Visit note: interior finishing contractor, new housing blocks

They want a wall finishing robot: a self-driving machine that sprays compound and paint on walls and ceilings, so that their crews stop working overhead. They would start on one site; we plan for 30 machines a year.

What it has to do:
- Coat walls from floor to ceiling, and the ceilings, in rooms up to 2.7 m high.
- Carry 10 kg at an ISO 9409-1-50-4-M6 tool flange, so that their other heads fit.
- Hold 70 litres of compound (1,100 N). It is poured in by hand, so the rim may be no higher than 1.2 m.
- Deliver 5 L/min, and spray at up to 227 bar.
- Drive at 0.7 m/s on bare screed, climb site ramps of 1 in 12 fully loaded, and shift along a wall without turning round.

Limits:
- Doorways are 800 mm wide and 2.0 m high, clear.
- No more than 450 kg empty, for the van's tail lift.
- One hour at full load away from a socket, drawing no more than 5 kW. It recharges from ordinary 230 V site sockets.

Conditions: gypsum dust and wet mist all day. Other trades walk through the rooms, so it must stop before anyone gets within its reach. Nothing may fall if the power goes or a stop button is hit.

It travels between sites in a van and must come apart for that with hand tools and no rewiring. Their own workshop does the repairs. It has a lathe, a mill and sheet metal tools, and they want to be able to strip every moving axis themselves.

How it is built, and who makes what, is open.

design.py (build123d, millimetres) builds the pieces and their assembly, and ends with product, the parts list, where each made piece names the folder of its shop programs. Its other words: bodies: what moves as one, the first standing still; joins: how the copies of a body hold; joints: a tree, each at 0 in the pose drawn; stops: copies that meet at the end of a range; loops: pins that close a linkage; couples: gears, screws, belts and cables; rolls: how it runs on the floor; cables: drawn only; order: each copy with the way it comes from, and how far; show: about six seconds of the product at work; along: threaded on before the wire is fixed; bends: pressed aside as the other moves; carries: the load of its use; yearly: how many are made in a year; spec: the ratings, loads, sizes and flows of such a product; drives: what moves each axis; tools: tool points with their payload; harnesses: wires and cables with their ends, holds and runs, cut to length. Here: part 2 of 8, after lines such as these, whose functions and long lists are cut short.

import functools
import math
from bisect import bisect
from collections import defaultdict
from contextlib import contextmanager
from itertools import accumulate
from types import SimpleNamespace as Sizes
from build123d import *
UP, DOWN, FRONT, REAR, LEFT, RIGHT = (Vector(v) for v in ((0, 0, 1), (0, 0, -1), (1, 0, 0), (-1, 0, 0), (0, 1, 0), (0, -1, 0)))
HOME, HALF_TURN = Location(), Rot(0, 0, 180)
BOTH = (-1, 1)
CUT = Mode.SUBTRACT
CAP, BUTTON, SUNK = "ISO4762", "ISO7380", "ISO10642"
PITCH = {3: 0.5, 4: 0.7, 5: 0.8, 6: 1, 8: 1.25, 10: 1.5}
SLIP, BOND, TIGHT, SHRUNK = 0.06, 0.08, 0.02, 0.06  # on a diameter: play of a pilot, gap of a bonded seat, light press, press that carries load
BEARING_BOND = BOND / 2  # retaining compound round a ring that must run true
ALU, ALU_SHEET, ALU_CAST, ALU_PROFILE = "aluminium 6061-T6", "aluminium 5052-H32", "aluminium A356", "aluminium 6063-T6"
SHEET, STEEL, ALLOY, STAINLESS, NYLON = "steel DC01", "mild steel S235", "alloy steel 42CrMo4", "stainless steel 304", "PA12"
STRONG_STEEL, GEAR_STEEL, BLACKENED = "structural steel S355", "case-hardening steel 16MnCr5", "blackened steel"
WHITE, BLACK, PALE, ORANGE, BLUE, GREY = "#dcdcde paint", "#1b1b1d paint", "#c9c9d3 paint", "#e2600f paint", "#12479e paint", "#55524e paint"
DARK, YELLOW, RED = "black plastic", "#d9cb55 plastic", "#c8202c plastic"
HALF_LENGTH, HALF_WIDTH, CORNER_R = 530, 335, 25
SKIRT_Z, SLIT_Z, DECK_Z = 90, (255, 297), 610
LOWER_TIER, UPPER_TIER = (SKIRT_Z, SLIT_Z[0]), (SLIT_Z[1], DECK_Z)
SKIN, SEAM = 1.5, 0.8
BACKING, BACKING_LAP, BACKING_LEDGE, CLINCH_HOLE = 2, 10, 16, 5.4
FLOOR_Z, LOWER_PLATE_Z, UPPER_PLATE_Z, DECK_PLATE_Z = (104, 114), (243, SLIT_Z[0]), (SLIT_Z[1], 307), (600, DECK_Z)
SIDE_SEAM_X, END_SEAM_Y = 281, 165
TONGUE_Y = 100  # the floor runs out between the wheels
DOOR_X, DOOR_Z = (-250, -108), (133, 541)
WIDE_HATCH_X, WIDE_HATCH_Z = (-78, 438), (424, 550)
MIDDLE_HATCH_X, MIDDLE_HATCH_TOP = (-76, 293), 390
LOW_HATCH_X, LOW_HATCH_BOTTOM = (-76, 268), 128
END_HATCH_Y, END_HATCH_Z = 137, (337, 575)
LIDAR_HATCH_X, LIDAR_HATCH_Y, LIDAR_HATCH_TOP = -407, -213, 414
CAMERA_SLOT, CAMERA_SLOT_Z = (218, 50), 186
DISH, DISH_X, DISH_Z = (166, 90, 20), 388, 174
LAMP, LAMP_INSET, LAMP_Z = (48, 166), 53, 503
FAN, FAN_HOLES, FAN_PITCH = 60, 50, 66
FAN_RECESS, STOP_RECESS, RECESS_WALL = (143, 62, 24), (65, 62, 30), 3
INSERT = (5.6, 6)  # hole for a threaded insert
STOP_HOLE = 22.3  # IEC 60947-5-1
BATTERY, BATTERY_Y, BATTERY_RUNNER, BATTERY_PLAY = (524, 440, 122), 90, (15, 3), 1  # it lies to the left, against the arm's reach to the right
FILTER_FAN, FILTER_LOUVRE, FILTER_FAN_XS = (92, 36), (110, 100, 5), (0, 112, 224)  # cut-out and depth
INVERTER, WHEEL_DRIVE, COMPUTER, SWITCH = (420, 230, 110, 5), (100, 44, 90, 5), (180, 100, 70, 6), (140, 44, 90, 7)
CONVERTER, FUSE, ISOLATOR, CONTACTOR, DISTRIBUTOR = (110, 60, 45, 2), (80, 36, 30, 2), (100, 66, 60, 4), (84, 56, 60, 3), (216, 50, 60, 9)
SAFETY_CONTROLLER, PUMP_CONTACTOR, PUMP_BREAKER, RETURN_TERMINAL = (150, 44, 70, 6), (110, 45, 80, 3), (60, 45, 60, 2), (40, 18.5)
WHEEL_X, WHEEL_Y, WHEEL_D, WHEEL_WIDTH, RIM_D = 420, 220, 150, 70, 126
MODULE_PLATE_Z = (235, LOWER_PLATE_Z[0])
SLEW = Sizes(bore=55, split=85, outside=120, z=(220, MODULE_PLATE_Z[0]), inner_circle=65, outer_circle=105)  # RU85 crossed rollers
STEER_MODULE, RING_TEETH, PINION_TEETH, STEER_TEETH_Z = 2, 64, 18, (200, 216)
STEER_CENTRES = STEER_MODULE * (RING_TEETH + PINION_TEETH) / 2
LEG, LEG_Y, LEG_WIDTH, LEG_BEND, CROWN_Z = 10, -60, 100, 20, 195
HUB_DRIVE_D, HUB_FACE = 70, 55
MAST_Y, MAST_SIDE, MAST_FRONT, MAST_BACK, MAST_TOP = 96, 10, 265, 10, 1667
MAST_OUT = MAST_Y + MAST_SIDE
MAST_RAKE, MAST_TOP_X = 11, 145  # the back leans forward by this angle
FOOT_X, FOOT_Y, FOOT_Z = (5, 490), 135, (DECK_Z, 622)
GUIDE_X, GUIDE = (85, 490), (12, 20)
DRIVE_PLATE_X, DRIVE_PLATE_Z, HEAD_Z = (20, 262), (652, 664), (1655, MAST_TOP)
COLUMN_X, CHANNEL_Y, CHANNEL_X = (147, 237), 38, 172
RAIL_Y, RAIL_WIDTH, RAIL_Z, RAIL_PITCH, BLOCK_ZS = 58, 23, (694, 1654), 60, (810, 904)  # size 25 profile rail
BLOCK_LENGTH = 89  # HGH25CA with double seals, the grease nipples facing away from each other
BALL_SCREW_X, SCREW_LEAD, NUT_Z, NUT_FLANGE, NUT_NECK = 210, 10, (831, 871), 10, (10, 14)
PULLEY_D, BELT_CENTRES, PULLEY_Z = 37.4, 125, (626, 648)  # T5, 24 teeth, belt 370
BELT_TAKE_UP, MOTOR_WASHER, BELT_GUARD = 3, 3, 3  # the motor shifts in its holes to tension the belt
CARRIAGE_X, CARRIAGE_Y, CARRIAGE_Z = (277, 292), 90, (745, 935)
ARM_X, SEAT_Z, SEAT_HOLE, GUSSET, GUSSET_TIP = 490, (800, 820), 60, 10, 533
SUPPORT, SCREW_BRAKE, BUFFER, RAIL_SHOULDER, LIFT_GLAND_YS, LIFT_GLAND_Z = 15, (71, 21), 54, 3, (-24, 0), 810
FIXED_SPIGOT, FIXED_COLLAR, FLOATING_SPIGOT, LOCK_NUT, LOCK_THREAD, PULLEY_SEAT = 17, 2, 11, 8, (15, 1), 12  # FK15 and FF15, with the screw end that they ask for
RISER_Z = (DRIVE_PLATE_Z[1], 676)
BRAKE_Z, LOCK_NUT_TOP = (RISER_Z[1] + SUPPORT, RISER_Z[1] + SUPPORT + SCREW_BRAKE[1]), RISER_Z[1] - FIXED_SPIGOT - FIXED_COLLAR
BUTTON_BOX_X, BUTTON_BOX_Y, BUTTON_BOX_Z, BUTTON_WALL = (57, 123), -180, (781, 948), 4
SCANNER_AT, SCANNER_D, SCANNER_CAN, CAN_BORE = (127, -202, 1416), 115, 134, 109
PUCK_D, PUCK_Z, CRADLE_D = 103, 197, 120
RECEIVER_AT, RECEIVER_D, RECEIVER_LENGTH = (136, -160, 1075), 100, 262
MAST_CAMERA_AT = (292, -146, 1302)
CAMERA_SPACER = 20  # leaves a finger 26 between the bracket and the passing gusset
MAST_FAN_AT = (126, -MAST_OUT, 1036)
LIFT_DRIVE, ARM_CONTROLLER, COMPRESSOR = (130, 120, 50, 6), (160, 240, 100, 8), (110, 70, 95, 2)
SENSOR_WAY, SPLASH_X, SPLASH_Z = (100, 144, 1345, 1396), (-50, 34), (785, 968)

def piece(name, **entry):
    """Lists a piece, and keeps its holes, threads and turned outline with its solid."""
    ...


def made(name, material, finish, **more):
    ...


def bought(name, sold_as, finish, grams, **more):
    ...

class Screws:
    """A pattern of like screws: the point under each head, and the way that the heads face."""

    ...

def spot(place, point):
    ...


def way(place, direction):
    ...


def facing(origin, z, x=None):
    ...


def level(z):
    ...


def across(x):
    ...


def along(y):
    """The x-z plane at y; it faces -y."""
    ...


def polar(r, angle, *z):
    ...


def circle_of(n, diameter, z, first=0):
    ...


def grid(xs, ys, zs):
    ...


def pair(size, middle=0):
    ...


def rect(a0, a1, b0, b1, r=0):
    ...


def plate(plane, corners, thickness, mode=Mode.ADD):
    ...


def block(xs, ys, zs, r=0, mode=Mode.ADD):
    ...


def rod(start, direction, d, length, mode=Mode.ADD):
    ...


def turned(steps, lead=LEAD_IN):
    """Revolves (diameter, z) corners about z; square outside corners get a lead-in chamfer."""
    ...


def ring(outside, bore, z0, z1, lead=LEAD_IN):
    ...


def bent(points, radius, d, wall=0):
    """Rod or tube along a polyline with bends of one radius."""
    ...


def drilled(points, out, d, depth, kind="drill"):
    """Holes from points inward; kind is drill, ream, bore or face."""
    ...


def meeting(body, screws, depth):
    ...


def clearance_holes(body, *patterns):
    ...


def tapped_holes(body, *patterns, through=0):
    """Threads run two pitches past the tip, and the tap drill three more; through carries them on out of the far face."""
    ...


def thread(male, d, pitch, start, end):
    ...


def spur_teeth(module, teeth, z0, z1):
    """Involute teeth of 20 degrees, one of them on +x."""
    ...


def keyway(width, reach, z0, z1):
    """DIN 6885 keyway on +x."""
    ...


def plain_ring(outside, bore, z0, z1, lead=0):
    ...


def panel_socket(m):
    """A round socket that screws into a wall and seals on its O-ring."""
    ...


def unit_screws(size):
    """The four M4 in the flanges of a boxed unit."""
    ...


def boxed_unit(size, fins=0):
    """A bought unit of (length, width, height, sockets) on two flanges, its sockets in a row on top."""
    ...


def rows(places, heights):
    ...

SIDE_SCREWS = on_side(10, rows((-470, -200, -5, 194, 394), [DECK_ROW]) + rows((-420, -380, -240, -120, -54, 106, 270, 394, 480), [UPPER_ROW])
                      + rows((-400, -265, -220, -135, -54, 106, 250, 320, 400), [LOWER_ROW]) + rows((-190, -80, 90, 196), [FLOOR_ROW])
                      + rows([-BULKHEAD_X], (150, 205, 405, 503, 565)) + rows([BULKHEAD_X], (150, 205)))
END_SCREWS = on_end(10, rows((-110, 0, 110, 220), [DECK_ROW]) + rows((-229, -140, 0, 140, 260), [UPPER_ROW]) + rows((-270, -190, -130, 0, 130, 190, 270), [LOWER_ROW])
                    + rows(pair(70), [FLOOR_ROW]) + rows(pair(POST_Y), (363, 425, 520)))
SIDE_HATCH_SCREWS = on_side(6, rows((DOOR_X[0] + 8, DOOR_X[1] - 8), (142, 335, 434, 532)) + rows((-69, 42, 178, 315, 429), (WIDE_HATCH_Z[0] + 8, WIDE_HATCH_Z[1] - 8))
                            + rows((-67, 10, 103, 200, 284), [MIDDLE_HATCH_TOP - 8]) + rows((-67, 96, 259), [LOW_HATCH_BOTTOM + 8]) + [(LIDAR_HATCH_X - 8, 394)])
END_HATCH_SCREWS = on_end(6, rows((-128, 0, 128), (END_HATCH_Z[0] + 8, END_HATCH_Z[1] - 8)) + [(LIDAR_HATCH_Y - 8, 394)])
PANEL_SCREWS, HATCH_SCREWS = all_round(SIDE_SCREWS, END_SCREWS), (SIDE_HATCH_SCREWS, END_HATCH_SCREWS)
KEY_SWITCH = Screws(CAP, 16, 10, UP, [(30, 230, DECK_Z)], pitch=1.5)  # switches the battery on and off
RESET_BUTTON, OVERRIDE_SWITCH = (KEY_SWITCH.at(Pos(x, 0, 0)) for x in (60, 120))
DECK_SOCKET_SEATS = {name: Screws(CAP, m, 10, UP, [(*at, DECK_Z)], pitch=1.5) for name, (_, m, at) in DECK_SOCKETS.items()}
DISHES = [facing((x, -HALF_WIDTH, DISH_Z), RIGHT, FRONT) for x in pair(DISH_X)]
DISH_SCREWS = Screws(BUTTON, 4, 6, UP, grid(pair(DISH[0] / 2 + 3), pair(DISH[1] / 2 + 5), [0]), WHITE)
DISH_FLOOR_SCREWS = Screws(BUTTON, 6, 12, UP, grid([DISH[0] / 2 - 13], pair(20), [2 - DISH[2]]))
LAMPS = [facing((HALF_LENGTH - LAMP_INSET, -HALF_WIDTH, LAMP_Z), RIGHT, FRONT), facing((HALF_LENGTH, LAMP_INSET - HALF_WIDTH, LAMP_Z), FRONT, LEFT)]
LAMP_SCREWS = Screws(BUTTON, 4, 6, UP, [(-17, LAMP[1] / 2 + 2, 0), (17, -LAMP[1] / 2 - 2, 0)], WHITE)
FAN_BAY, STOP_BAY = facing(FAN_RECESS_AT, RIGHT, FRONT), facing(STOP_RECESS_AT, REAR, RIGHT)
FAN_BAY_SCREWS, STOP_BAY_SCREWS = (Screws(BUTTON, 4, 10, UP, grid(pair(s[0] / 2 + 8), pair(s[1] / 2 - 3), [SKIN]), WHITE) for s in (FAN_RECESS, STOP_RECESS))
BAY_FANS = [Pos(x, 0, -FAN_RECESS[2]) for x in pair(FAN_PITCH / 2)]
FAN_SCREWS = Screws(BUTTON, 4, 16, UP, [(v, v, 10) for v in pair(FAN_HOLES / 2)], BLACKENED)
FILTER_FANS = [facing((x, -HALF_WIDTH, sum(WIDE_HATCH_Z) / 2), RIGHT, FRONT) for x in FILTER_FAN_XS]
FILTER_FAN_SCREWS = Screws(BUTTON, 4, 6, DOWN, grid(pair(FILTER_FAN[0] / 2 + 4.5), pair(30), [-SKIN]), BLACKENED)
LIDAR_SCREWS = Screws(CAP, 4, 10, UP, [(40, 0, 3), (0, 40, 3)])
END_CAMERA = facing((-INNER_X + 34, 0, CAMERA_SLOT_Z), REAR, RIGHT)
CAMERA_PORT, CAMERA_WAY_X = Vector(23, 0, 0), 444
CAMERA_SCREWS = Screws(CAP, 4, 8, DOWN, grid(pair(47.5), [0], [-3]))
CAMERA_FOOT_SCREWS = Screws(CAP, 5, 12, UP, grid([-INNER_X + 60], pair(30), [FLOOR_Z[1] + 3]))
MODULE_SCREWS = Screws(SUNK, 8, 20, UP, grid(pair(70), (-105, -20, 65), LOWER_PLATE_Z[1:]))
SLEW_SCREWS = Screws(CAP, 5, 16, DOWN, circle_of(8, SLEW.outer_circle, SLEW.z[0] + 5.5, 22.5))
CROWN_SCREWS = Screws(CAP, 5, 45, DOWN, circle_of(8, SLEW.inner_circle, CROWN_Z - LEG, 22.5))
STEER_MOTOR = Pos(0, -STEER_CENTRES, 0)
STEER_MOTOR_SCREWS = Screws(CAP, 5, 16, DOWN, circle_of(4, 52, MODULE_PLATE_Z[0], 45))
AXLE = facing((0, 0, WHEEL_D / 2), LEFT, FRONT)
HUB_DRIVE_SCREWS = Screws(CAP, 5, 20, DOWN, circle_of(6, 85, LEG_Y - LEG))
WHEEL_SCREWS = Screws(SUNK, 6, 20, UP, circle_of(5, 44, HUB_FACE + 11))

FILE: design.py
@bought("Key switch", "key switch M16 x 1.5, 60 V 1 A, IP65, with flying lead", "stainless steel", 45)
def make_key_switch():
    with BuildPart() as switch:
        turned([(0, -30), (13, -30), (13, -10), (16, -10), (16, 0), (22, 0), (22, 6, 2), (0, 6)])
        block(pair(1), pair(4), (1, 6), mode=CUT)
        thread(True, 16, KEY_SWITCH.pitch, (0, 0, 0), (0, 0, -10))
    return switch.part


@bought("Override switch", "spring-return key switch M16 x 1.5, 2 NO, 24 V, IP65, with flying lead", "stainless steel", 30)
def make_override_switch():
    with BuildPart() as switch:
        turned([(0, -10), (16, -10), (16, 0), (22, 0), (22, 16, 2), (0, 16)])
        block(pair(1), pair(4), (6, 16), mode=CUT)
        thread(True, 16, OVERRIDE_SWITCH.pitch, (0, 0, 0), (0, 0, -10))
    return switch.part


@bought("Earth stud", "earth stud M5 with serrated collar, nut and washers", "brass", 8)
def make_earth_stud():
    with BuildPart() as post:
        turned([(0, -8), (5, -8), (5, 0), (11, 0), (11, 8), (0, 8)])
        thread(True, 5, PITCH[5], (0, 0, 0), (0, 0, -8))
    return post.part


@bought("Reset button", "push button M16 x 1.5, 1 NO, 24 V, IP65, with flying lead", "#2456b8 plastic", 20)
def make_reset_button():
    return panel_socket(RESET_BUTTON.m)


@bought("M23 deck socket", "panel socket M23, 60 V 28 A, IP67, with O-ring and flying lead", "nickel", 45)
def make_m23_deck_socket():
    return panel_socket(DECK_SOCKET_SEATS["Arm supply"].m)


@bought("M17 deck socket", "panel socket M17, 250 V 14 A with leading earth, IP67, with O-ring and flying lead", "nickel", 30)
def make_m17_deck_socket():
    return panel_socket(DECK_SOCKET_SEATS["Pump supply"].m)


@bought("M12 deck socket", "coded panel socket M12, IP67, with O-ring and flying lead", "nickel", 18)
def make_m12_deck_socket():
    return panel_socket(DECK_SOCKET_SEATS["Arm link"].m)


def skin(xs, ys, zs, inset=0, thickness=SKIN):
    """The stretch of the base's wall that lies between those limits."""
    with BuildSketch(level(zs[0])) as wall:
        for depth, mode in ((inset, Mode.ADD), (inset + thickness, CUT)):
            RectangleRounded(2 * (HALF_LENGTH - depth), 2 * (HALF_WIDTH - depth), CORNER_R - depth, mode=mode)
        with Locations((sum(xs) / 2, sum(ys) / 2)):
            Rectangle(xs[1] - xs[0], ys[1] - ys[0], mode=Mode.INTERSECT)
    extrude(wall.sketch, zs[1] - zs[0], dir=UP)


def grown(limits, by):
    return limits[0] - by, limits[1] + by


def opening(place, size, r):
    plate(Plane(place).offset(-5), rect(*pair(size[0] / 2), *pair(size[1] / 2), r), 10, CUT)


SIDE_WALL, END_WALL = (-HALF_WIDTH - 1, 10 - HALF_WIDTH), (-HALF_LENGTH - 1, 10 - HALF_LENGTH)
UPPER_HATCHES = [(DOOR_X, (SLIT_Z[1], DOOR_Z[1])), (WIDE_HATCH_X, WIDE_HATCH_Z), (MIDDLE_HATCH_X, (SLIT_Z[1], MIDDLE_HATCH_TOP))]
LOWER_HATCHES = [(DOOR_X, (DOOR_Z[0], SLIT_Z[0])), (LOW_HATCH_X, (LOW_HATCH_BOTTOM, SLIT_Z[0]))]
LIDAR_HATCH = ((END_WALL[0], LIDAR_HATCH_X), (SIDE_WALL[0], LIDAR_HATCH_Y), (SLIT_Z[1], LIDAR_HATCH_TOP))


@made("Long panel", SHEET, WHITE)
def make_long_panel():
    with BuildPart() as panel:
        skin((SEAM - SIDE_SEAM_X, HALF_LENGTH + 1), (SIDE_WALL[0], -END_SEAM_Y), UPPER_TIER)
        for xs, zs in UPPER_HATCHES:
            block(grown(xs, SEAM), SIDE_WALL, grown(zs, SEAM), mode=CUT)
        for lamp in LAMPS:
            opening(lamp, (LAMP[0] + 1, LAMP[1] + 1), LAMP[0] / 2 - 1)
        clearance_holes(panel, *PANEL_SCREWS, LAMP_SCREWS.at(*LAMPS))
    return panel.part


@made("Corner panel", SHEET, WHITE)
def make_corner_panel():
    with BuildPart() as panel:
        skin((END_WALL[0], -SIDE_SEAM_X), (SIDE_WALL[0], -END_SEAM_Y), UPPER_TIER)
        block(*(grown(limits, SEAM) for limits in LIDAR_HATCH), mode=CUT)
        opening(FAN_BAY, FAN_RECESS, 2)
        opening(STOP_BAY, STOP_RECESS, 2)
        clearance_holes(panel, SIDE_SCREWS, END_SCREWS, FAN_BAY_SCREWS.at(FAN_BAY), STOP_BAY_SCREWS.at(STOP_BAY))
    return panel.part


@made("End panel", SHEET, WHITE)
def make_end_panel():
    with BuildPart() as panel:
        skin(END_WALL, pair(END_SEAM_Y - SEAM), UPPER_TIER)
        block(END_WALL, pair(END_HATCH_Y + SEAM), grown(END_HATCH_Z, SEAM), mode=CUT)
        clearance_holes(panel, END_SCREWS)
    return panel.part


@made("Side skirt", SHEET, WHITE)
def make_side_skirt():
    with BuildPart() as skirt:
        skin(pair(SIDE_SEAM_X - SEAM), SIDE_WALL, LOWER_TIER)
        for xs, zs in LOWER_HATCHES:
            block(grown(xs, SEAM), SIDE_WALL, grown(zs, SEAM), mode=CUT)
        clearance_holes(skirt, SIDE_SCREWS)
    return skirt.part


@made("End skirt", SHEET, WHITE)
def make_end_skirt():
    with BuildPart() as skirt:
        skin(END_WALL, pair(END_SEAM_Y - SEAM), LOWER_TIER)
        with BuildSketch(across(-HALF_LENGTH)):
            with Locations((0, CAMERA_SLOT_Z)):
                SlotOverall(*CAMERA_SLOT)
        extrude(amount=SKIN, mode=CUT)
        clearance_holes(skirt, END_SCREWS)
    return skirt.part


def corner_skirt(xs, dish):
    with BuildPart() as skirt:
        skin(xs, (SIDE_WALL[0], -END_SEAM_Y), LOWER_TIER)
        opening(dish, (DISH[0] + 1, DISH[1] + 1), 14)
        clearance_holes(skirt, *PANEL_SCREWS, DISH_SCREWS.at(dish))
    return skirt.part


@made("Lidar corner skirt", SHEET, WHITE)
def make_lidar_corner_skirt():
    return corner_skirt((END_WALL[0], -SIDE_SEAM_X), DISHES[0])


@made("Lamp corner skirt", SHEET, WHITE)
def make_lamp_corner_skirt():
    return corner_skirt((SIDE_SEAM_X, HALF_LENGTH + 1), DISHES[1])


def hatch(xs, zs, ys=SIDE_WALL):
    with BuildPart() as lid:
        skin(xs, ys, zs)
        clearance_holes(lid, SIDE_SCREWS, END_SCREWS, *HATCH_SCREWS)
    return lid.part


@made("Upper door", SHEET, WHITE)
def make_upper_door():
    return hatch(*UPPER_HATCHES[0])


@made("Wide hatch", SHEET, WHITE)
def make_wide_hatch():
    return hatch(*UPPER_HATCHES[1])


@made("Filter hatch", SHEET, WHITE)
def make_filter_hatch():
    with BuildPart() as lid:  # the wide hatch on the left, away from the spray
        skin(WIDE_HATCH_X, SIDE_WALL, WIDE_HATCH_Z)
        for fan in FILTER_FANS:
            opening(fan, FILTER_FAN[:1] * 2, 2)
        clearance_holes(lid, SIDE_HATCH_SCREWS, FILTER_FAN_SCREWS.at(*FILTER_FANS))
    return lid.part


@made("Middle hatch", SHEET, WHITE)
def make_middle_hatch():
    return hatch(*UPPER_HATCHES[2])


@made("Lower door", SHEET, WHITE)
def make_lower_door():
    return hatch(*LOWER_HATCHES[0])


@made("Low hatch", SHEET, WHITE)
def make_low_hatch():
    return hatch(*LOWER_HATCHES[1])


@made("End hatch", SHEET, WHITE)
def make_end_hatch():
    return hatch(END_WALL, END_HATCH_Z, pair(END_HATCH_Y))


@made("Lidar hatch", SHEET, WHITE)
def make_lidar_hatch():
    return hatch(LIDAR_HATCH[0], LIDAR_HATCH[2], LIDAR_HATCH[1])


def clinch_holes(body, *patterns):
    for s in patterns:
        for p, out in meeting(body, s, s.length):
            drilled([p], out, CLINCH_HOLE, s.length)


@piece("Hatch nut", bought="CLINCH M4")
def make_hatch_nut():
    with BuildPart() as nut:
        turned([(4, -0.9), (CLINCH_HOLE, -0.9), (CLINCH_HOLE, 0), (7.9, 0), (7.9, 2), (4, 2)], lead=0)
    return nut.part


def side_backing(hatches, zs):
    """A frame behind a panel's hatches, on which they lie flush."""
    with BuildPart() as backing:
        for xs, (z0, z1) in hatches:
            skin((xs[0] - 2.5 * BACKING_LAP, xs[1] + BACKING_LAP), SIDE_WALL, (max(z0 - 2 * BACKING_LAP, zs[0]), min(z1 + 2 * BACKING_LAP, zs[1])), SKIN, BACKING)
        for xs, (z0, z1) in hatches:
            block(grown(xs, -BACKING_LEDGE), SIDE_WALL, (max(z0, zs[0]) + BACKING_LEDGE, min(z1, zs[1]) - BACKING_LEDGE), mode=CUT)
        clinch_holes(backing, SIDE_HATCH_SCREWS)
    return backing.part


@made("Upper backing", SHEET, WHITE)
def make_upper_backing():
    return side_backing(UPPER_HATCHES, (UPPER_PLATE_Z[1] + 1, DECK_PLATE_Z[0] - 1))


@made("Lower backing", SHEET, WHITE)
def make_lower_backing():
    return side_backing(LOWER_HATCHES, (FLOOR_Z[1] + 1, LOWER_PLATE_Z[0] - 1))


@made("End backing", SHEET, WHITE)
def make_end_backing():
    with BuildPart() as backing:
        skin(END_WALL, pair(END_HATCH_Y + 2 * BACKING_LAP), grown(END_HATCH_Z, 2 * BACKING_LAP), SKIN, BACKING)
        block(END_WALL, pair(END_HATCH_Y - BACKING_LEDGE), grown(END_HATCH_Z, -BACKING_LEDGE), mode=CUT)
        clinch_holes(backing, END_HATCH_SCREWS)
    return backing.part


@made("Corner backing", SHEET, WHITE)
def make_corner_backing():
    xs, ys, (_, top) = LIDAR_HATCH
    with BuildPart() as backing:
        skin(grown(xs, 2 * BACKING_LAP), grown(ys, 2 * BACKING_LAP), (top - 30, top + 2 * BACKING_LAP), SKIN, BACKING)
        clinch_holes(backing, *HATCH_SCREWS)
    return backing.part


def insert_seats(screws, grip):
    return [p - out * grip for p, out in screws.seats]


@bought("Threaded insert", "knurled heat-set insert M4 x 6", "brass", 0.6)
def make_threaded_insert():
    thread(False, 4, PITCH[4], (0, 0, 0), (0, 0, -INSERT[1]))
    return plain_ring(INSERT[0] + 3 * TIGHT, 4, -INSERT[1], 0)


def recess(body, size, back, screws):
    width, height, depth = size
    block(pair(width / 2 + 14), pair(height / 2 + RECESS_WALL), (-9, 0), 2)
    block(pair(width / 2 + RECESS_WALL), pair(height / 2 + RECESS_WALL), (-depth - back, -9), 2)
    block(pair(width / 2), pair(height / 2), (-depth, 0), 1, CUT)
    drilled(insert_seats(screws, SKIN), UP, INSERT[0], 9)


@made("Fan recess", NYLON, DARK)
def make_fan_recess():
    with BuildPart() as bay:
        recess(bay, FAN_RECESS, 6, FAN_BAY_SCREWS)
        for fan in BAY_FANS:
            rod(fan.position, DOWN, FAN - 4, 6, CUT)
        drilled(insert_seats(FAN_SCREWS.at(*BAY_FANS), 10), UP, *INSERT)
    return bay.part


@made("Stop recess", NYLON, DARK)
def make_stop_recess():
    with BuildPart() as bay:
        recess(bay, STOP_RECESS, RECESS_WALL, STOP_BAY_SCREWS)
        rod((0, 0, -STOP_RECESS[2]), DOWN, STOP_HOLE, RECESS_WALL, CUT)
    return bay.part


FAN_UNIT, STOP_UNIT, HANDLE_UNIT = "fan 60 x 10 with finger guard, 24 V 2 W", "emergency stop button 22 mm, 2 NC", "recessed spring-loaded folding handle"


# Three filter fans blow 135 m3/h across the inverter. The four small fans draw less than that out, so every other gap breathes outward too.
# Air and skin carry 55 W/K: the 310 W of full spraying warm the base by 6 K
@bought("Filter fan", "filter fan for a 92 cut-out, 24 V 6 W, IP54, 45 m3/h through its G4 mat, with finger guard and pull-off louvre", "light grey plastic", 220)
def make_filter_fan():
    (width, height, proud), half, depth = FILTER_LOUVRE, FILTER_FAN[0] / 2 - 0.3, FILTER_FAN[1]
    with BuildPart() as fan:  # mat and wheel aren't drawn
        block(pair(width / 2), pair(height / 2), (0, proud), 4)
        block(pair(half), pair(half), (-depth, 0), 3)
        rod((0, 0, 0), DOWN, 78, depth - 2, CUT)
        with Locations(grid([0], range(-36, 37, 9), (proud / 2, -depth))):
            Box(80, 5, proud + 1, mode=CUT)
        tapped_holes(fan, FILTER_FAN_SCREWS)
    return fan.part


# Fan wheels and folding grips are drawn at rest, without a joint
@bought("Fan frame", FAN_UNIT, DARK, 20)
def make_fan_frame():
    with BuildPart() as fan:
        block(pair(FAN / 2), pair(FAN / 2), (0, 10), 3)
        rod((0, 0, 0), UP, FAN - 3, 10, CUT)
        with BuildSketch(level(8.5)):
            Circle(22.5)
            Circle(21.5, mode=CUT)
            RegularPolygon(21, 4)
            Rectangle(FAN - 1, 4)
            Rectangle(4, FAN - 1)
        extrude(amount=1.5)
        clearance_holes(fan, FAN_SCREWS)
    return fan.part


@bought("Fan wheel", FAN_UNIT, "light grey plastic", 10)
def make_fan_wheel():
    with BuildPart() as wheel:
        rod((0, 0, 1), UP, 26, 7.5)
        for a in range(0, 360, 60):
            plate(level(5), [polar(11, a), polar(27.5, a + 10), polar(27.5, a + 35), polar(27.5, a + 60), polar(11, a + 45)], 2)
    return wheel.part


@bought("Stop button", STOP_UNIT, RED, 40)
def make_stop_button():
    with BuildPart() as button:
        turned([(0, -14), (22, -14), (22, 0), (29, 0), (29, 14), (40, 16), (40, 28, 6), (0, 30)], lead=0)
        thread(True, 22, 1, (0, 0, 0), (0, 0, -14))
    return button.part


@bought("Stop contacts", "contact block 2 NC 24 V 6 A with M22 collar", DARK, 35)
def make_stop_contacts():
    with BuildPart() as contacts:
        block(pair(15), pair(20), (-42, -RECESS_WALL), 3)
        rod((0, 0, -RECESS_WALL), DOWN, 22, 14, CUT)
        thread(False, 22, 1, (0, 0, -RECESS_WALL), (0, 0, -RECESS_WALL - 14))
    return contacts.part


@bought("Handle dish", HANDLE_UNIT, BLACK, 260)
def make_handle_dish():
    width, height, depth = DISH
    with BuildPart() as dish:
        block(pair(width / 2), pair(height / 2), (-depth, 0), 14)
        block(pair(width / 2 + 9), pair(height / 2 + 10), (-SKIN - 4, -SKIN), 5)
        block(pair(width / 2 - 2), pair(height / 2 - 2), (2 - depth, 0), 12, CUT)
        for p, _ in DISH_FLOOR_SCREWS.seats:
            rod(p, DOWN, 14, DISH_FLOOR_SCREWS.length)
        tapped_holes(dish, DISH_SCREWS, DISH_FLOOR_SCREWS)
    return dish.part


@bought("Handle grip", HANDLE_UNIT, "stainless steel", 90)
def make_handle_grip():
    with BuildPart() as grip:
        bent([(-55, 20, 2 - DISH[2]), (-55, 20, -3), (-55, -22, -1), (55, -22, -1), (55, 20, -3), (55, 20, 2 - DISH[2])], 13, 9)
    return grip.part


@bought("Status lamp", "LED status lamp 24 V 3 W with opal lens", "#62e6a6 plastic", 120)
def make_status_lamp():
    with BuildPart() as lamp:
        block(pair(LAMP[0] / 2), pair(LAMP[1] / 2 + 8), (-14, -SKIN), 3)
        with BuildSketch(level(-SKIN)):
            SlotOverall(LAMP[1], LAMP[0], rotation=90)
        extrude(amount=SKIN + 0.5)
        tapped_holes(lamp, LAMP_SCREWS)
    return lamp.part


@bought("Safety lidar", "safety lidar 270 degrees, 24 V 4 W, 3 m, eight field sets switched over CIP Safety", DARK, 250)
def make_safety_lidar():
    with BuildPart() as lidar:
        turned([(0, -46), (42, -46, 4), (50, -10), (50, 0), (0, 0)], lead=0)
        block(pair(30), pair(30), (0, 48), 8)
        block((-20, 47), (-20, 47), (0, 3), 4)
        clearance_holes(lidar, LIDAR_SCREWS)
    return lidar.part


@bought("Depth camera", "stereo depth camera 124 mm, USB", "aluminium", 116)
def make_depth_camera():
    with BuildPart() as camera:
        with BuildSketch():
            SlotOverall(124, 29)
        extrude(amount=26)
        with BuildSketch(level(26)):
            SlotOverall(118, 23)
        extrude(amount=-1, mode=CUT)
        tapped_holes(camera, CAMERA_SCREWS)
    return camera.part


@bought("Camera glass", "stereo depth camera 124 mm, USB", DARK, 4)
def make_camera_glass():
    with BuildPart() as glass:
        with BuildSketch(level(25)):
            SlotOverall(117.6, 22.6)
        extrude(amount=1)
    return glass.part


@made("End camera bracket", ALU_SHEET, BLACK)
def make_end_camera_bracket():
    x, z, top = END_CAMERA.position.X, FLOOR_Z[1], CAMERA_SLOT_Z + 35
    with BuildPart() as bracket:
        plate(along(TONGUE_Y), [(x, top), (x, z, 6), (x + 38, z), (x + 38, z + 3), (x + 3, z + 3, 3), (x + 3, top)], 2 * TONGUE_Y)
        rod(spot(END_CAMERA, CAMERA_PORT), FRONT, 20, 3, CUT)
        clearance_holes(bracket, CAMERA_SCREWS.at(END_CAMERA), CAMERA_FOOT_SCREWS)
    return bracket.part


BATTERY_POLES, BATTERY_PORT = [Vector(x, -BATTERY[1] / 2 - 12, 70) for x in pair(70)], Vector(20, -BATTERY[1] / 2, 60)


@bought("Battery", "flat LiFePO4 golf-cart battery 51.2 V 105 Ah with BMS protection, thermistor, remote switch port, pole covers and handles", "#2a2d33 paint", 47000)
def make_battery():
    (length, width, height), (runner, thickness) = BATTERY, BATTERY_RUNNER
    with BuildPart() as battery:
        block(pair(length / 2), pair(width / 2), (0, height), 10)
        fillet(battery.edges().group_by(Axis.Z)[-1], 5)
        block(pair(length / 2 + runner), pair(width / 2 - 10), (0, thickness), 10)
        for pole in BATTERY_POLES:
            rod(pole, LEFT, 22, 12)
        for x in pair(175):
            bent([(x + a, -width / 2 - b, 75) for a, b in ((-55, 0), (-55, 40), (55, 40), (55, 0))], 15, 10)
    return battery.part


@bought("Inverter", "sine inverter-charger 48 V to 230 V 5 kW, 93% efficient, with residual-current breaker and covered terminals, fused input 110 to 230 V", "#30507a paint", 14000)
def make_inverter():
    return boxed_unit(INVERTER, fins=16)


@bought("Wheel servo drive", "two-channel servo drive 48 V 2 x 15 A, brake outputs, safe speed and direction over CANopen Safety", GREY, 750)
def make_wheel_servo_drive():
    return boxed_unit(WHEEL_DRIVE, fins=6)


@bought("Computer", "fanless GPU computer 24 V 60 W with two CAN ports", GREY, 2400)
def make_computer():
    return boxed_unit(COMPUTER, fins=12)


@bought("Ethernet switch", "Ethernet switch 6 ports, one with 15 W of PoE, 24 V 21 W", GREY, 400)
def make_ethernet_switch():
    return boxed_unit(SWITCH)


@bought("DC converter", "DC converter 48 V to 24 V 300 W, fused", "aluminium", 650)
def make_dc_converter():
    return boxed_unit(CONVERTER, fins=8)


@bought("Main fuse", "fuse 150 A 80 V in holder", DARK, 150)
def make_main_fuse():
    return boxed_unit(FUSE)


@bought("Isolator", "battery isolator switch 60 V 250 A with a 10 A fused tap", RED, 300)
def make_isolator():
    return boxed_unit(ISOLATOR)


@bought("Contactor", "safety contactor 60 V 150 A with precharge and mirror contact, coil 24 V 6 W", DARK, 550)
def make_contactor():
    return boxed_unit(CONTACTOR)


@bought("Pump contactor", "twin safety contactor, two in series, 2 poles 250 V 16 A, mirror contacts, covered terminals, coils 24 V 2 W", GREY, 480)
def make_pump_contactor():
    return boxed_unit(PUMP_CONTACTOR)


@bought("Pump breaker", "hydraulic-magnetic circuit breaker, 2 poles 250 V 12 A, motor delay, covered terminals with earth terminal", GREY, 260)
def make_pump_breaker():
    return boxed_unit(PUMP_BREAKER)


@bought("Safety controller", "safety controller PL e, 24 V 5 W: two stop loops, two OSSD pairs, reset, override, feedback, one prompt and two delayed outputs, CIP Safety and CANopen Safety",
        "#e0b818 plastic", 300)
def make_safety_controller():
    return boxed_unit(SAFETY_CONTROLLER)


@bought("Distribution block", "two-pole distribution block 60 V 150 A with five 20 A fuses, one of 25 A, and a terminal on its minus bar", DARK, 600)
def make_distribution_block():
    (x, y), top = RETURN_TERMINAL, DISTRIBUTOR[2]
    with BuildPart() as unit:
        add(boxed_unit(DISTRIBUTOR))
        block(pair(6, x), pair(5.5, y), (top, top + 6))
    return unit.part


# ---------------------------------------------------------------- wheel modules, each about its steering axis


@made("Module plate", STEEL, "zinc steel")
def make_module_plate():
    with BuildPart() as module:
        block(pair(85), (-122, 80), MODULE_PLATE_Z, 12)
        rod((0, 0, MODULE_PLATE_Z[0]), UP, SLEW.split + 5, 8, CUT)
        rod((0, -STEER_CENTRES, MODULE_PLATE_Z[0]), UP, 40.3, 8, CUT)
        clearance_holes(module, STEER_MOTOR_SCREWS.at(STEER_MOTOR))
        tapped_holes(module, MODULE_SCREWS, SLEW_SCREWS, through=2)
    return module.part


SLEW_UNIT = "sealed crossed-roller bearing RU85, 55 x 120 x 15"
STEER_UNIT = "servo gear motor 48 V 200 W, planetary 20:1, battery-free multiturn absolute encoder"
HUB_UNIT = "wheel servo gear motor 48 V 400 W, planetary 25:1, encoder, spring brake, two sealed wheel bearings"


@bought("Slewing outer ring", SLEW_UNIT, "steel", 620)
def make_slewing_outer_ring():
    with BuildPart() as outer:
        ring(SLEW.outside, SLEW.split + 0.1, *SLEW.z)
        clearance_holes(outer, SLEW_SCREWS)
        drilled([p for p, _ in SLEW_SCREWS.seats], UP, 9.5, 6)
    return outer.part


@bought("Slewing inner ring", SLEW_UNIT, "steel", 380)
def make_slewing_inner_ring():
    with BuildPart() as inner:
        ring(SLEW.split, SLEW.bore, *SLEW.z)
        tapped_holes(inner, CROWN_SCREWS, through=5)
    return inner.part

@made("Steering gear", ALLOY, BLACKENED)
def make_steering_gear():
    tip, (z0, z1), pilot = STEER_MODULE * (RING_TEETH + 2), STEER_TEETH_Z, SLEW.bore - SLIP
    with BuildPart() as gear:
        turned([(44, CROWN_Z + 1), (80, CROWN_Z + 1), (80, z0), (tip, z0), (tip, z1), (80, z1), (80, SLEW.z[0]), (pilot, SLEW.z[0]), (pilot, SLEW.z[0] + 4), (44, SLEW.z[0] + 4)])
        spur_teeth(STEER_MODULE, RING_TEETH, z0, z1)
        clearance_holes(gear, CROWN_SCREWS)
    return gear.part


@made("Steering pinion", ALLOY, BLACKENED)
def make_steering_pinion():
    zs = grown(STEER_TEETH_Z, 1)
    with BuildPart() as pinion:
        ring(STEER_MODULE * (PINION_TEETH + 2), 14 + BEARING_BOND, *zs)
        spur_teeth(STEER_MODULE, PINION_TEETH, *zs)
        keyway(5, 9.3, *zs)
    return pinion.part


STEER_MOTOR_TOP = MODULE_PLATE_Z[1] + 160


@bought("Steering motor", STEER_UNIT, BLACK, 1900)
def make_steering_motor():
    z = MODULE_PLATE_Z[1]
    with BuildPart() as motor:
        turned([(14.1, z - 3), (40, z - 3), (40, z), (60, z), (60, z + 70), (0, z + 70), (0, z + 25), (14.1, z + 25)])
        block(pair(30), pair(30), (z + 70, STEER_MOTOR_TOP - 6), 6)
        rod((0, 0, STEER_MOTOR_TOP), DOWN, 18, 6)
        tapped_holes(motor, STEER_MOTOR_SCREWS)
    return motor.part


@bought("Steering shaft", STEER_UNIT, "steel", 100)
def make_steering_shaft():
    with BuildPart() as shaft:
        ring(14, 0, STEER_TEETH_Z[0] - 1, MODULE_PLATE_Z[1] + 24.9)
        block((0, 9), pair(2.48), STEER_TEETH_Z)
    return shaft.part


@made("Gear shield", SHEET, "zinc steel")
def make_gear_shield():
    with BuildPart() as shield:
        ring(184, 44, CROWN_Z, CROWN_Z + 1, lead=0)
        clearance_holes(shield, CROWN_SCREWS)
    return shield.part


@made("Wheel leg", STRONG_STEEL, BLACK)
def make_wheel_leg():
    r, axle = LEG_WIDTH / 2, WHEEL_D / 2
    ends = (((0, 0, CROWN_Z), DOWN, 36), ((0, LEG_Y, axle), RIGHT, HUB_DRIVE_D + 0.5))
    with BuildPart() as leg:
        for centre, direction, _ in ends:
            rod(centre, direction, LEG_WIDTH, LEG)
        block(pair(r), (-r, 0), (CROWN_Z - LEG, CROWN_Z), mode=CUT)
        plate(across(-r), [(0, CROWN_Z), (LEG_Y - LEG, CROWN_Z, LEG_BEND + LEG), (LEG_Y - LEG, axle), (LEG_Y, axle), (LEG_Y, CROWN_Z - LEG, LEG_BEND), (0, CROWN_Z - LEG)], LEG_WIDTH)
        for centre, direction, bore in ends:
            rod(centre, direction, bore, LEG, CUT)
        clearance_holes(leg, CROWN_SCREWS, HUB_DRIVE_SCREWS.at(AXLE))
    return leg.part


@bought("Wheel motor", HUB_UNIT, BLACK, 2900)
def make_wheel_motor():
    d, end = HUB_DRIVE_D, HUB_FACE - 14
    with BuildPart() as motor:
        turned([(0, -100), (d, -100), (d, LEG_Y), (98, LEG_Y), (98, LEG_Y + 10), (d, LEG_Y + 10), (d, end), (40.1, end), (40.1, 10), (0, 10)])
        tapped_holes(motor, HUB_DRIVE_SCREWS)
    return motor.part


@bought("Wheel hub", HUB_UNIT, "steel", 500)
def make_wheel_hub():
    with BuildPart() as hub:
        turned([(0, 10.1), (40, 10.1), (40, HUB_FACE - 13.5), (64, HUB_FACE - 13.5), (64, HUB_FACE), (25 - SLIP, HUB_FACE), (25 - SLIP, HUB_FACE + 10), (0, HUB_FACE + 10)])
        tapped_holes(hub, WHEEL_SCREWS)
    return hub.part


@made("Wheel rim", ALU, "aluminium")
def make_wheel_rim():
    with BuildPart() as rim:
        turned([(112, 0), (RIM_D, 0), (RIM_D, WHEEL_WIDTH), (110, WHEEL_WIDTH), (102, HUB_FACE + 11), (25, HUB_FACE + 11), (25, HUB_FACE), (112, HUB_FACE, 4)])
        clearance_holes(rim, WHEEL_SCREWS)
    return rim.part


@made("Tread", "TPU", "#2b2a29 rubber")
def make_tread():
    with BuildPart() as tread:
        turned([(RIM_D + BOND, 0), (WHEEL_D, 0, 7), (WHEEL_D, WHEEL_WIDTH, 7), (RIM_D + BOND, WHEEL_WIDTH)])
    return tread.part


# ---------------------------------------------------------------- mast and lift


def rake(z):
    """x of the mast's sloped back at that height."""
    return MAST_TOP_X - (MAST_TOP - z) * math.tan(math.radians(MAST_RAKE))


RAKE_FOOT = MAST_TOP - (MAST_TOP_X - MAST_BACK) / math.tan(math.radians(MAST_RAKE))
RAKE_OUT = way(Rot(0, MAST_RAKE, 0), REAR)
COVER_X = SKIN / math.cos(math.radians(MAST_RAKE))
LIFT_MOTOR_X, CARRIAGE_MIDDLE = BALL_SCREW_X - BELT_CENTRES, sum(CARRIAGE_X) / 2
MAST_BOLTS = [Screws(CAP, 10, 25, UP, grid((30, 274), [side * (FOOT_Y - 14)], FOOT_Z[1:])) for side in BOTH]
GUIDES = [Pos(0, y, 0) for y in pair(FOOT_Y + 0.5 + GUIDE[0] / 2)]
GUIDE_SCREWS = Screws(SUNK, 4, 30, UP, grid((110, 290, 465), [0], [DECK_Z + GUIDE[1]]))
SILL_MIDDLE = (FOOT_Z[1] + DRIVE_PLATE_Z[0]) / 2
SILL_BOLTS = Screws(CAP, 8, 50, UP, grid((36, 128, 250), pair(MAST_Y - 15), DRIVE_PLATE_Z[1:]))
COLUMN_PORTS = grid((COLUMN_X[0] + 9, COLUMN_X[1] - 9), pair(CHANNEL_Y + 9), [0])
COLUMN_FOOT_SCREWS = Screws(CAP, 6, 30, DOWN, [(x, y, DRIVE_PLATE_Z[0]) for x, y, _ in COLUMN_PORTS])
COLUMN_HEAD_SCREWS = Screws(SUNK, 6, 25, UP, [(x, y, MAST_TOP) for x, y, _ in COLUMN_PORTS])
COLUMN_DOWELS = [(grid([COLUMN_X[1] - 7], pair(78), [z]), out) for z, out in ((DRIVE_PLATE_Z[1], DOWN), (HEAD_Z[0], UP))]
RAILS = [Pos(COLUMN_X[1], y, 0) for y in pair(RAIL_Y)]
RAIL_SCREWS = Screws(CAP, 6, 25, FRONT, grid([13], [0], range(RAIL_Z[0] + RAIL_PITCH // 2, RAIL_Z[1], RAIL_PITCH)))
BLOCKS = [rail * Pos(0, 0, z) for z in BLOCK_ZS for rail in RAILS]
COUNTERBORE = 6
BLOCK_SCREWS = Screws(CAP, 6, 16, FRONT, grid([CARRIAGE_X[1] - COUNTERBORE - COLUMN_X[1]], pair(17.5), pair(17.5)), BLACKENED)
SCREW_AXIS, LIFT_MOTOR_AXIS = Pos(BALL_SCREW_X, 0, 0), Pos(LIFT_MOTOR_X, 0, 0)
SUPPORTS = [SCREW_AXIS * Pos(0, 0, RISER_Z[1]), SCREW_AXIS * facing((0, 0, HEAD_Z[0]), DOWN, FRONT)]
SUPPORT_SCREWS = Screws(CAP, 5, 25, UP, circle_of(4, 50, SUPPORT, 45))
SCREW_BRAKE_SCREWS = Screws(CAP, 5, 60, UP, [p + UP * SCREW_BRAKE[1] for p, _ in SUPPORT_SCREWS.seats])
LIP_Z = (BRAKE_Z[1] + 1, HEAD_Z[0] - 1)
LIP_SCREWS = Screws(BUTTON, 3, 8, FRONT, grid([COLUMN_X[1] + 3], [CHANNEL_Y + 4.2], [sum(LIP_Z) / 2 + 215 * k for k in range(-2, 3)]), BLACKENED)
LIP_SIDES = [HOME, Pos(0, 0, sum(LIP_Z)) * Rot(180, 0, 0)]
LIFT_MOTOR_SCREWS = Screws(CAP, 6, 25, DOWN, circle_of(4, 90, DRIVE_PLATE_Z[0] - MOTOR_WASHER, 45))
BELT_GUARDS = [Pos(x, 0, 0) for x in (DRIVE_PLATE_X[0] - BELT_GUARD / 2, DRIVE_PLATE_X[1] + BELT_GUARD / 2)]
BELT_GUARD_SCREWS = [Screws(BUTTON, 4, 10, FRONT * side, grid([side * BELT_GUARD / 2], pair(MAST_Y - 6), [SILL_MIDDLE]), BLACKENED) for side in BOTH]
PULLEY_KEY_Z = grown(PULLEY_Z, -2)
PULLEY_KEY, BRAKE_KEY = (4, 3.5, PULLEY_KEY_Z), (5, 4.5, (BRAKE_Z[0] + 1, BRAKE_Z[0] + 19))
SCREW_END_SCREW = Screws(BUTTON, 4, 10, DOWN, [(0, 0, PULLEY_Z[0] - 1.5)])
PULLEY_SCREW = Screws(BUTTON, 6, 12, DOWN, [(0, 0, PULLEY_Z[0] - 2)])
NUT_SCREWS = Screws(CAP, 6, 20, UP, circle_of(4, 47, NUT_Z[1] + NUT_FLANGE, 45))
NUT_BLOCK_SCREWS = Screws(CAP, 6, 25, FRONT, grid([CARRIAGE_X[1] - COUNTERBORE], pair(18), grown(NUT_Z, -10)), BLACKENED)  # tightened last, once the nut has found its line
SEAT_MIDDLE = sum(SEAT_Z) / 2
SEAT_SCREWS = Screws(SUNK, 8, 40, REAR, grid(CARRIAGE_X[:1], (-58, -20, 20, 58), [SEAT_MIDDLE]))
GUSSET_HOLES = rows((335, 395, 455, 515), [SEAT_MIDDLE]) + rows([CARRIAGE_MIDDLE], (756, 778))
MAST_SIDE_HOLES = rows([COLUMN_X[1] - 8], (700, 985, 1200, 1600)) + rows([COLUMN_X[0] + 8], (700, 985, 1600)) + rows((55, 190), [SILL_MIDDLE])


def each_side(kind, m, length, y, holes):
    return [Screws(kind, m, length, LEFT * side, [(x, side * y, z) for x, z in holes]) for side in BOTH]


GUSSET_SCREWS, MAST_SIDE_SCREWS = each_side(BUTTON, 6, 20, CARRIAGE_Y + GUSSET, GUSSET_HOLES), each_side(BUTTON, 6, 20, MAST_OUT, MAST_SIDE_HOLES)
COVER_SCREWS = Screws(BUTTON, 4, 10, RAKE_OUT, [Vector(rake(z), y, z) + RAKE_OUT * SKIN for y in pair(MAST_OUT - MAST_SIDE / 2) for z in (985, 1040, 1602)])
HOME_AT, BRAKE_LEAD_AT = Vector(252, 28, DRIVE_PLATE_Z[1]), Vector(252, -28, DRIVE_PLATE_Z[1])
HOME_SENSOR = Screws(CAP, 8, 12, UP, [HOME_AT], pitch=1)
BUTTON_AT = facing((sum(BUTTON_BOX_X) / 2, BUTTON_BOX_Y, sum(BUTTON_BOX_Z) / 2), RIGHT, FRONT)
BUTTON_BOX_SCREWS = Screws(CAP, 4, 80, RIGHT, grid(pair(19, sum(BUTTON_BOX_X) / 2), [BUTTON_BOX_Y], pair(32, sum(BUTTON_BOX_Z) / 2)))
GUARD_SCREWS = Screws(BUTTON, 4, 10, RIGHT, grid([32], [-MAST_OUT - SKIN], (680, 760)), WHITE)
SHELF_TOP = SCANNER_AT[2]
SCANNER_SHELF_SCREWS = Screws(SUNK, 5, 25, LEFT, grid((110, 142, 174), [-MAST_Y], [SHELF_TOP - 6]))
BRACE_X = 156
BRACE_SCREWS = Screws(SUNK, 5, 20, [LEFT, LEFT, UP], [(BRACE_X, -MAST_Y, 1346), (BRACE_X, -MAST_Y, 1378), (BRACE_X, -130, SHELF_TOP)])
CAN_FOOT_SCREWS = Screws(BUTTON, 4, 20, DOWN, circle_of(3, SCANNER_D - 16, -12, 25))
CAN_SCREWS = Screws(BUTTON, 4, 10, circle_of(6, 2, 0, 55), circle_of(6, SCANNER_D, 6, 55))
PAN_SCREWS = Screws(SUNK, 4, 12, UP, circle_of(4, 70, SCANNER_CAN, 45))
CRADLE_SCREWS = Screws(CAP, 4, 16, UP, grid(pair(14), [14], [SCANNER_CAN + 10]))
PUCK = facing((0, 0, PUCK_Z), RIGHT, FRONT)
PUCK_SCREW = Screws(CAP, 6, 16, DOWN, [(0, 0, -8)], BLACKENED)
RECEIVER_SCREWS = Screws(BUTTON, 6, 12, RIGHT, grid([RECEIVER_AT[0] + 62], [-MAST_OUT - 3], (1120, 1240)))
MAST_CAMERA = facing(MAST_CAMERA_AT, FRONT, UP)
CAMERA_BRACKET_SCREWS = Screws(CAP, 6, 30, RIGHT, [(x, -MAST_OUT - CAMERA_SPACER - 3, z) for x, z in ((228, 1364), (255, 1310))])
MAST_FAN = facing(MAST_FAN_AT, RIGHT, UP)
MAST_UNITS = {name: (size, facing((COLUMN_X[0], 0, z), REAR, LEFT)) for name, size, z in
              (("Lift servo drive", LIFT_DRIVE, 930), ("Arm controller", ARM_CONTROLLER, 1210), ("Compressor", COMPRESSOR, 1460))}
MAST_HANDLES = [facing((x, side * MAST_OUT, 830), LEFT * side, UP) for side, x in zip(BOTH, (195, 110))]  # clear of the button box, and of the lift's cable loop
HANDLE_SCREWS = Screws(SUNK, 8, 25, DOWN, grid(pair(70), [0], [-MAST_SIDE]))
HANDLE_SIDE_SCREWS = [HANDLE_SCREWS.at(place) for place in MAST_HANDLES]
LIFTING_EYE = Screws(CAP, 10, 17, UP, [(160, 0, MAST_TOP)])
CLAMPS = [Pos(x, side * (FOOT_Y - 15), FOOT_Z[1]) * Rot(0, 0, turn) for side in BOTH for x, turn in ((135, 0), (375, 180))]
CLAMP_SCREWS = Screws(CAP, 5, 12, UP, grid((-27, -40), [0], [3]))
KEEPER_X, KEEPER_D, KEEPER_NECK, HOOK_Z, HOOK_WIRE = -60, 16, 11, 14, 5
KEEPER_STUD = Screws(CAP, 8, 10, UP, [(KEEPER_X, 0, DECK_Z - FOOT_Z[1])])
SPLASH_SCREWS = each_side(BUTTON, 4, 10, MAST_OUT + SKIN, rows([SPLASH_X[1] - 10], grown(SPLASH_Z, -25)))


@made("Mast foot", ALU, BLACK)
def make_mast_foot():
    with BuildPart() as foot:
        block(FOOT_X, pair(FOOT_Y), FOOT_Z, 6)
        block((325, 440), pair(75), FOOT_Z, 20, CUT)
        block((LIFT_MOTOR_X - 45, BALL_SCREW_X + 35), pair(45), FOOT_Z, 10, CUT)  # the belt is changed and set through here
        drilled([p for p, _ in KEEPER_STUD.at(*CLAMPS).seats], DOWN, KEEPER_D + 0.5, FOOT_Z[1] - DECK_Z)
        clearance_holes(foot, *MAST_BOLTS)
        tapped_holes(foot, SILL_BOLTS, CLAMP_SCREWS.at(*CLAMPS), through=4)
    return foot.part


@made("Foot guide", ALU, WHITE)
def make_foot_guide():
    with BuildPart() as guide:
        block(GUIDE_X, pair(GUIDE[0] / 2), (DECK_Z, DECK_Z + GUIDE[1]))
        clearance_holes(guide, GUIDE_SCREWS)
    return guide.part


@made("Mast sill", ALU, "aluminium")
def make_mast_sill():
    with BuildPart() as sill:
        block(DRIVE_PLATE_X, (-MAST_Y, 30 - MAST_Y), (FOOT_Z[1], DRIVE_PLATE_Z[0]))
        clearance_holes(sill, SILL_BOLTS)
        tapped_holes(sill, MAST_SIDE_SCREWS[0], *(screws.at(place) for screws, place in zip(BELT_GUARD_SCREWS, BELT_GUARDS)))
    return sill.part


@made("Belt guard", NYLON, DARK)
def make_belt_guard():
    face = across(-BELT_GUARD / 2)
    with BuildPart() as guard:  # shuts one end of the belt's tunnel
        plate(face, rect(*pair(MAST_Y - 0.5), FOOT_Z[1] + 0.5, DRIVE_PLATE_Z[0] - 0.5, 2), BELT_GUARD)
        for y in pair(MAST_Y - 36):  # for the leads of home sensor and brake
            plate(face, rect(*pair(5.5, y), DECK_Z, SILL_MIDDLE + 4, 5), BELT_GUARD, CUT)
        clearance_holes(guard, BELT_GUARD_SCREWS[0])
    return guard.part


@made("Drive plate", ALU, BLACK)
def make_drive_plate():
    with BuildPart() as base:
        block(DRIVE_PLATE_X, pair(MAST_Y), DRIVE_PLATE_Z)
        rod((LIFT_MOTOR_X, 0, DRIVE_PLATE_Z[0]), UP, 70 + BELT_TAKE_UP, 12, CUT)
        support_seat(0)
        drilled([BRAKE_LEAD_AT], UP, 8, 12)
        drilled([p for p, _ in LIFT_MOTOR_SCREWS.at(LIFT_MOTOR_AXIS).seats], DOWN, LIFT_MOTOR_SCREWS.m + BELT_TAKE_UP, LIFT_MOTOR_SCREWS.length)
        clearance_holes(base, SILL_BOLTS, COLUMN_FOOT_SCREWS)
        tapped_holes(base, SCREW_BRAKE_SCREWS.at(SUPPORTS[0]), HOME_SENSOR, through=2)
    return base.part


def support_seat(k):
    """The bore for a screw support, and the dowel holes that set it to the column's rail seats."""
    dowels, inward = COLUMN_DOWELS[k]
    drilled([(BALL_SCREW_X, 0, dowels[0][2])], -inward, 40, 12, "bore")
    drilled(dowels, -inward, 6 + TIGHT, 9, "ream")


@piece("Column dowel", bought="ISO2338 6x16")
def make_column_dowel():
    return plain_ring(6, 0, 0, 16, 0.6)


@made("Head plate", ALU, BLACK)
def make_head_plate():
    with BuildPart() as head:  # ends behind the carriage, so that no gap closes on a hand
        block((COLUMN_X[0], COLUMN_X[1] + RAIL_SHOULDER), pair(MAST_Y), HEAD_Z)
        support_seat(1)
        clearance_holes(head, COLUMN_HEAD_SCREWS)
        tapped_holes(head, SUPPORT_SCREWS.at(SUPPORTS[1]), LIFTING_EYE, through=2)
    return head.part


@bought("Lifting eye", "lifting eye bolt DIN 580 M10, 230 kg", "zinc steel", 110)
def make_lifting_eye():
    """For the mast alone, once the arm is off."""
    with BuildPart() as eye:
        turned([(0, -17), (10, -17), (10, 0), (25, 0), (25, 6), (0, 6)])
        with Locations(facing((0, 0, 22.5), FRONT)):
            Torus(17.5, 5)
        thread(True, 10, LIFTING_EYE.pitch, (0, 0, 0), (0, 0, -17))
    return eye.part


@made("Mast column", ALU_PROFILE, BLACK)
def make_mast_column():
    (x0, x1), y0, y1, wall, seat, port = COLUMN_X, CHANNEL_Y, MAST_Y, 5, 14, 17
    length = HEAD_Z[0] - DRIVE_PLATE_Z[1]
    cell = [(x0 + wall, y0 + port), (x0 + port, y0 + port), (x0 + port, y0 + wall), (x1 - seat, y0 + wall), (x1 - seat, y1 - wall), (x0 + seat, y1 - wall), (x0 + seat, y1 - port), (x0 + wall, y1 - port)]
    with BuildPart() as column:
        plate(level(DRIVE_PLATE_Z[1]), rect(x0, x1, -y1, y1), length)
        plate(level(DRIVE_PLATE_Z[1]), rect(x1, x1 + RAIL_SHOULDER, -y1, -RAIL_Y - RAIL_WIDTH / 2), length)  # datum of the right rail; the left is set from it by the carriage
        for hollow in (rect(CHANNEL_X, x1, -y0, y0), rect(x0 + wall, CHANNEL_X - wall, -y0, y0), cell, [(x, -y) for x, y in cell]):
            plate(level(DRIVE_PLATE_Z[1]), hollow, length, CUT)
        tapped_holes(column, COLUMN_FOOT_SCREWS, COLUMN_HEAD_SCREWS, *MAST_SIDE_SCREWS, *(unit_screws(size).at(place) for size, place in MAST_UNITS.values()))
        tapped_holes(column, RAIL_SCREWS.at(*RAILS), LIP_SCREWS.at(*LIP_SIDES), through=1)
        for dowels, out in COLUMN_DOWELS:
            drilled(dowels, out, 6 - TIGHT, 8, "ream")
    return column.part


RAIL_UNIT, BALL_SCREW_UNIT = "chromed profile rail size 25 x 960 with two double-wiped blocks", "ball screw 20 x 10 with machined ends and wiped flanged nut"
FIXED_UNIT, FLOATING_UNIT = "support unit FK15, paired angular-contact bearings", "support unit FF15, floating ball bearing"
LIFT_UNIT = "servo motor 48 V 750 W with spring brake and multiturn encoder"


@bought("Lift rail", RAIL_UNIT, "steel", 3080)
def make_lift_rail():
    half = [(0, 11.5), (8, 11.5), (11, 8.5), (14, 8.5), (17, 11.5), (22, 11.5)]
    with BuildPart() as rail:
        plate(level(RAIL_Z[0]), half + [(x, -y) for x, y in reversed(half)], RAIL_Z[1] - RAIL_Z[0])
        clearance_holes(rail, RAIL_SCREWS)
        drilled([p for p, _ in RAIL_SCREWS.seats], REAR, 11, 9)
    return rail.part


@bought("Rail cap", "hole cap C6 for a size 25 rail", DARK, 0.3)
def make_rail_cap():
    return plain_ring(11 + SHRUNK, 0, -2.5, 0, 0.3)


@bought("Rail block", RAIL_UNIT, "steel", 510)
def make_rail_block():
    half = [(5.5, 11.55), (8, 11.55), (11, 8.6), (14, 8.6), (17, 11.55), (22.05, 11.55)]
    with BuildPart() as runner:
        block((5.5, 40), pair(24), pair(BLOCK_LENGTH / 2))
        plate(level(-BLOCK_LENGTH / 2), half + [(x, -y) for x, y in reversed(half)], BLOCK_LENGTH, CUT)
        for p in grid([40], pair(17.5), pair(17.5)):  # M6 x 8, as on an HGH25CA
            rod(p, REAR, 6, 8, CUT)
            thread(False, 6, PITCH[6], p, Vector(p) + REAR * 8)
    return runner.part


@bought("Ball screw", BALL_SCREW_UNIT, "steel", 2400)
def make_ball_screw():
    low, high, (d, pitch) = BRAKE_Z[1], HEAD_Z[0] - SUPPORT - 1, LOCK_THREAD
    with BuildPart() as screw:
        turned([(0, PULLEY_Z[0]), (PULLEY_SEAT, PULLEY_Z[0]), (PULLEY_SEAT, PULLEY_Z[1]), (d, PULLEY_Z[1]), (d, low), (20, low), (20, high), (d, high), (d, MAST_TOP - 2), (0, MAST_TOP - 2)])
        thread(True, d, pitch, (0, 0, PULLEY_Z[1]), (0, 0, LOCK_NUT_TOP + 2 * pitch))
        for key in (PULLEY_KEY, BRAKE_KEY):
            key_seat(*key, 4, CUT)
        tapped_holes(screw, SCREW_END_SCREW)
    return screw.part


@bought("Pulley key", "parallel key DIN 6885 A 4 x 4 x 18", "steel", 2)
def make_pulley_key():
    with BuildPart() as key:
        key_seat(*PULLEY_KEY, 4)
    return key.part


@bought("Brake key", "parallel key DIN 6885 A 5 x 5 x 18", "steel", 3)
def make_brake_key():
    with BuildPart() as key:
        key_seat(*BRAKE_KEY, 5)
    return key.part


@bought("Screw lock nut", "bearing lock nut RN15, M15 x 1, with set piece", BLACKENED, 17)
def make_screw_lock_nut():
    """Clamps the bearing pair and the brake's hub against the screw's shoulder."""
    (d, pitch), zs = LOCK_THREAD, (LOCK_NUT_TOP - LOCK_NUT, LOCK_NUT_TOP)
    with BuildPart() as nut:
        ring(25, d, *zs)
        block(pair(11), pair(11), zs, mode=Mode.INTERSECT)
        thread(False, d, pitch, (0, 0, zs[0]), (0, 0, zs[1]))
    return nut.part


@bought("Pulley washer", "mudguard washer 4.3 x 20 x 1.5", "stainless steel", 3.5)
def make_pulley_washer():
    return plain_ring(20, 4.3, PULLEY_Z[0] - 1.5, PULLEY_Z[0])


@bought("Ball nut", BALL_SCREW_UNIT, "steel", 380)
def make_ball_nut():
    z0, z1 = NUT_Z
    with BuildPart() as nut:
        turned([(20.1, z0), (36 - SLIP, z0), (36 - SLIP, z1), (58, z1), (58, z1 + NUT_FLANGE), (20.1, z1 + NUT_FLANGE)])
        block(pair(22), pair(30), (z0, z1 + NUT_FLANGE), mode=Mode.INTERSECT)  # DIN 69051 form B
        clearance_holes(nut, NUT_SCREWS)
    return nut.part


@made("Support riser", ALU, "aluminium")
def make_support_riser():
    """Makes room for the lock nut over the pulley; the support's spigot goes through it into the drive plate."""
    with BuildPart() as riser:
        ring(64, 40.2, RISER_Z[0] - RISER_Z[1], 0)
        clearance_holes(riser, SCREW_BRAKE_SCREWS)
    return riser.part


def support_housing(spigot):
    with BuildPart() as housing:
        ring(40 - SLIP, 24.1, -spigot, 0)
        block(pair(26), pair(26), (0, SUPPORT), 6)
        rod((0, 0, 0), UP, 24.1, SUPPORT, CUT)
        clearance_holes(housing, SUPPORT_SCREWS)
    return housing.part


make_fixed_support = bought("Fixed support", FIXED_UNIT, BLACKENED, 330)(functools.partial(support_housing, FIXED_SPIGOT))
make_floating_support = bought("Floating support", FLOATING_UNIT, BLACKENED, 280)(functools.partial(support_housing, FLOATING_SPIGOT))


@bought("Fixed race", FIXED_UNIT, "steel", 60)
def make_fixed_race():
    return plain_ring(24, 15, -FIXED_SPIGOT - FIXED_COLLAR, SUPPORT)


@bought("Floating race", FLOATING_UNIT, "steel", 20)
def make_floating_race():
    return plain_ring(24, 15 - TIGHT, 3, 12)


SCREW_BRAKE_UNIT = "spring-applied brake 48 V 8 W, 4 N m, bored 15 with keyway"  # holds 2.5 kN on the screw itself, whatever the belt does


@bought("Screw brake", SCREW_BRAKE_UNIT, BLACKENED, 480)
def make_screw_brake():
    with BuildPart() as brake:
        ring(SCREW_BRAKE[0], 24.1, SUPPORT, SUPPORT + SCREW_BRAKE[1])
        clearance_holes(brake, SCREW_BRAKE_SCREWS)
    return brake.part


@bought("Screw brake hub", SCREW_BRAKE_UNIT, "steel", 45)
def make_screw_brake_hub():
    zs = (SUPPORT, SUPPORT + SCREW_BRAKE[1])
    with BuildPart() as hub:
        ring(24, 15 + TIGHT, *zs)
        keyway(5, 9.8, *zs)
    return hub.part


@bought("Lift motor", LIFT_UNIT, BLACK, 3300)
def make_lift_motor():
    z = DRIVE_PLATE_Z[1]
    with BuildPart() as motor:
        block(pair(40), pair(40), (z, z + 165), 6)
        rod((0, 0, z), DOWN, 70, 3)
        rod((0, 0, z - 3), UP, 19.1, 60, CUT)
        for y in LIFT_GLAND_YS:
            rod((-40, y, LIFT_GLAND_Z), REAR, 18, 6)
        tapped_holes(motor, LIFT_MOTOR_SCREWS)
    return motor.part
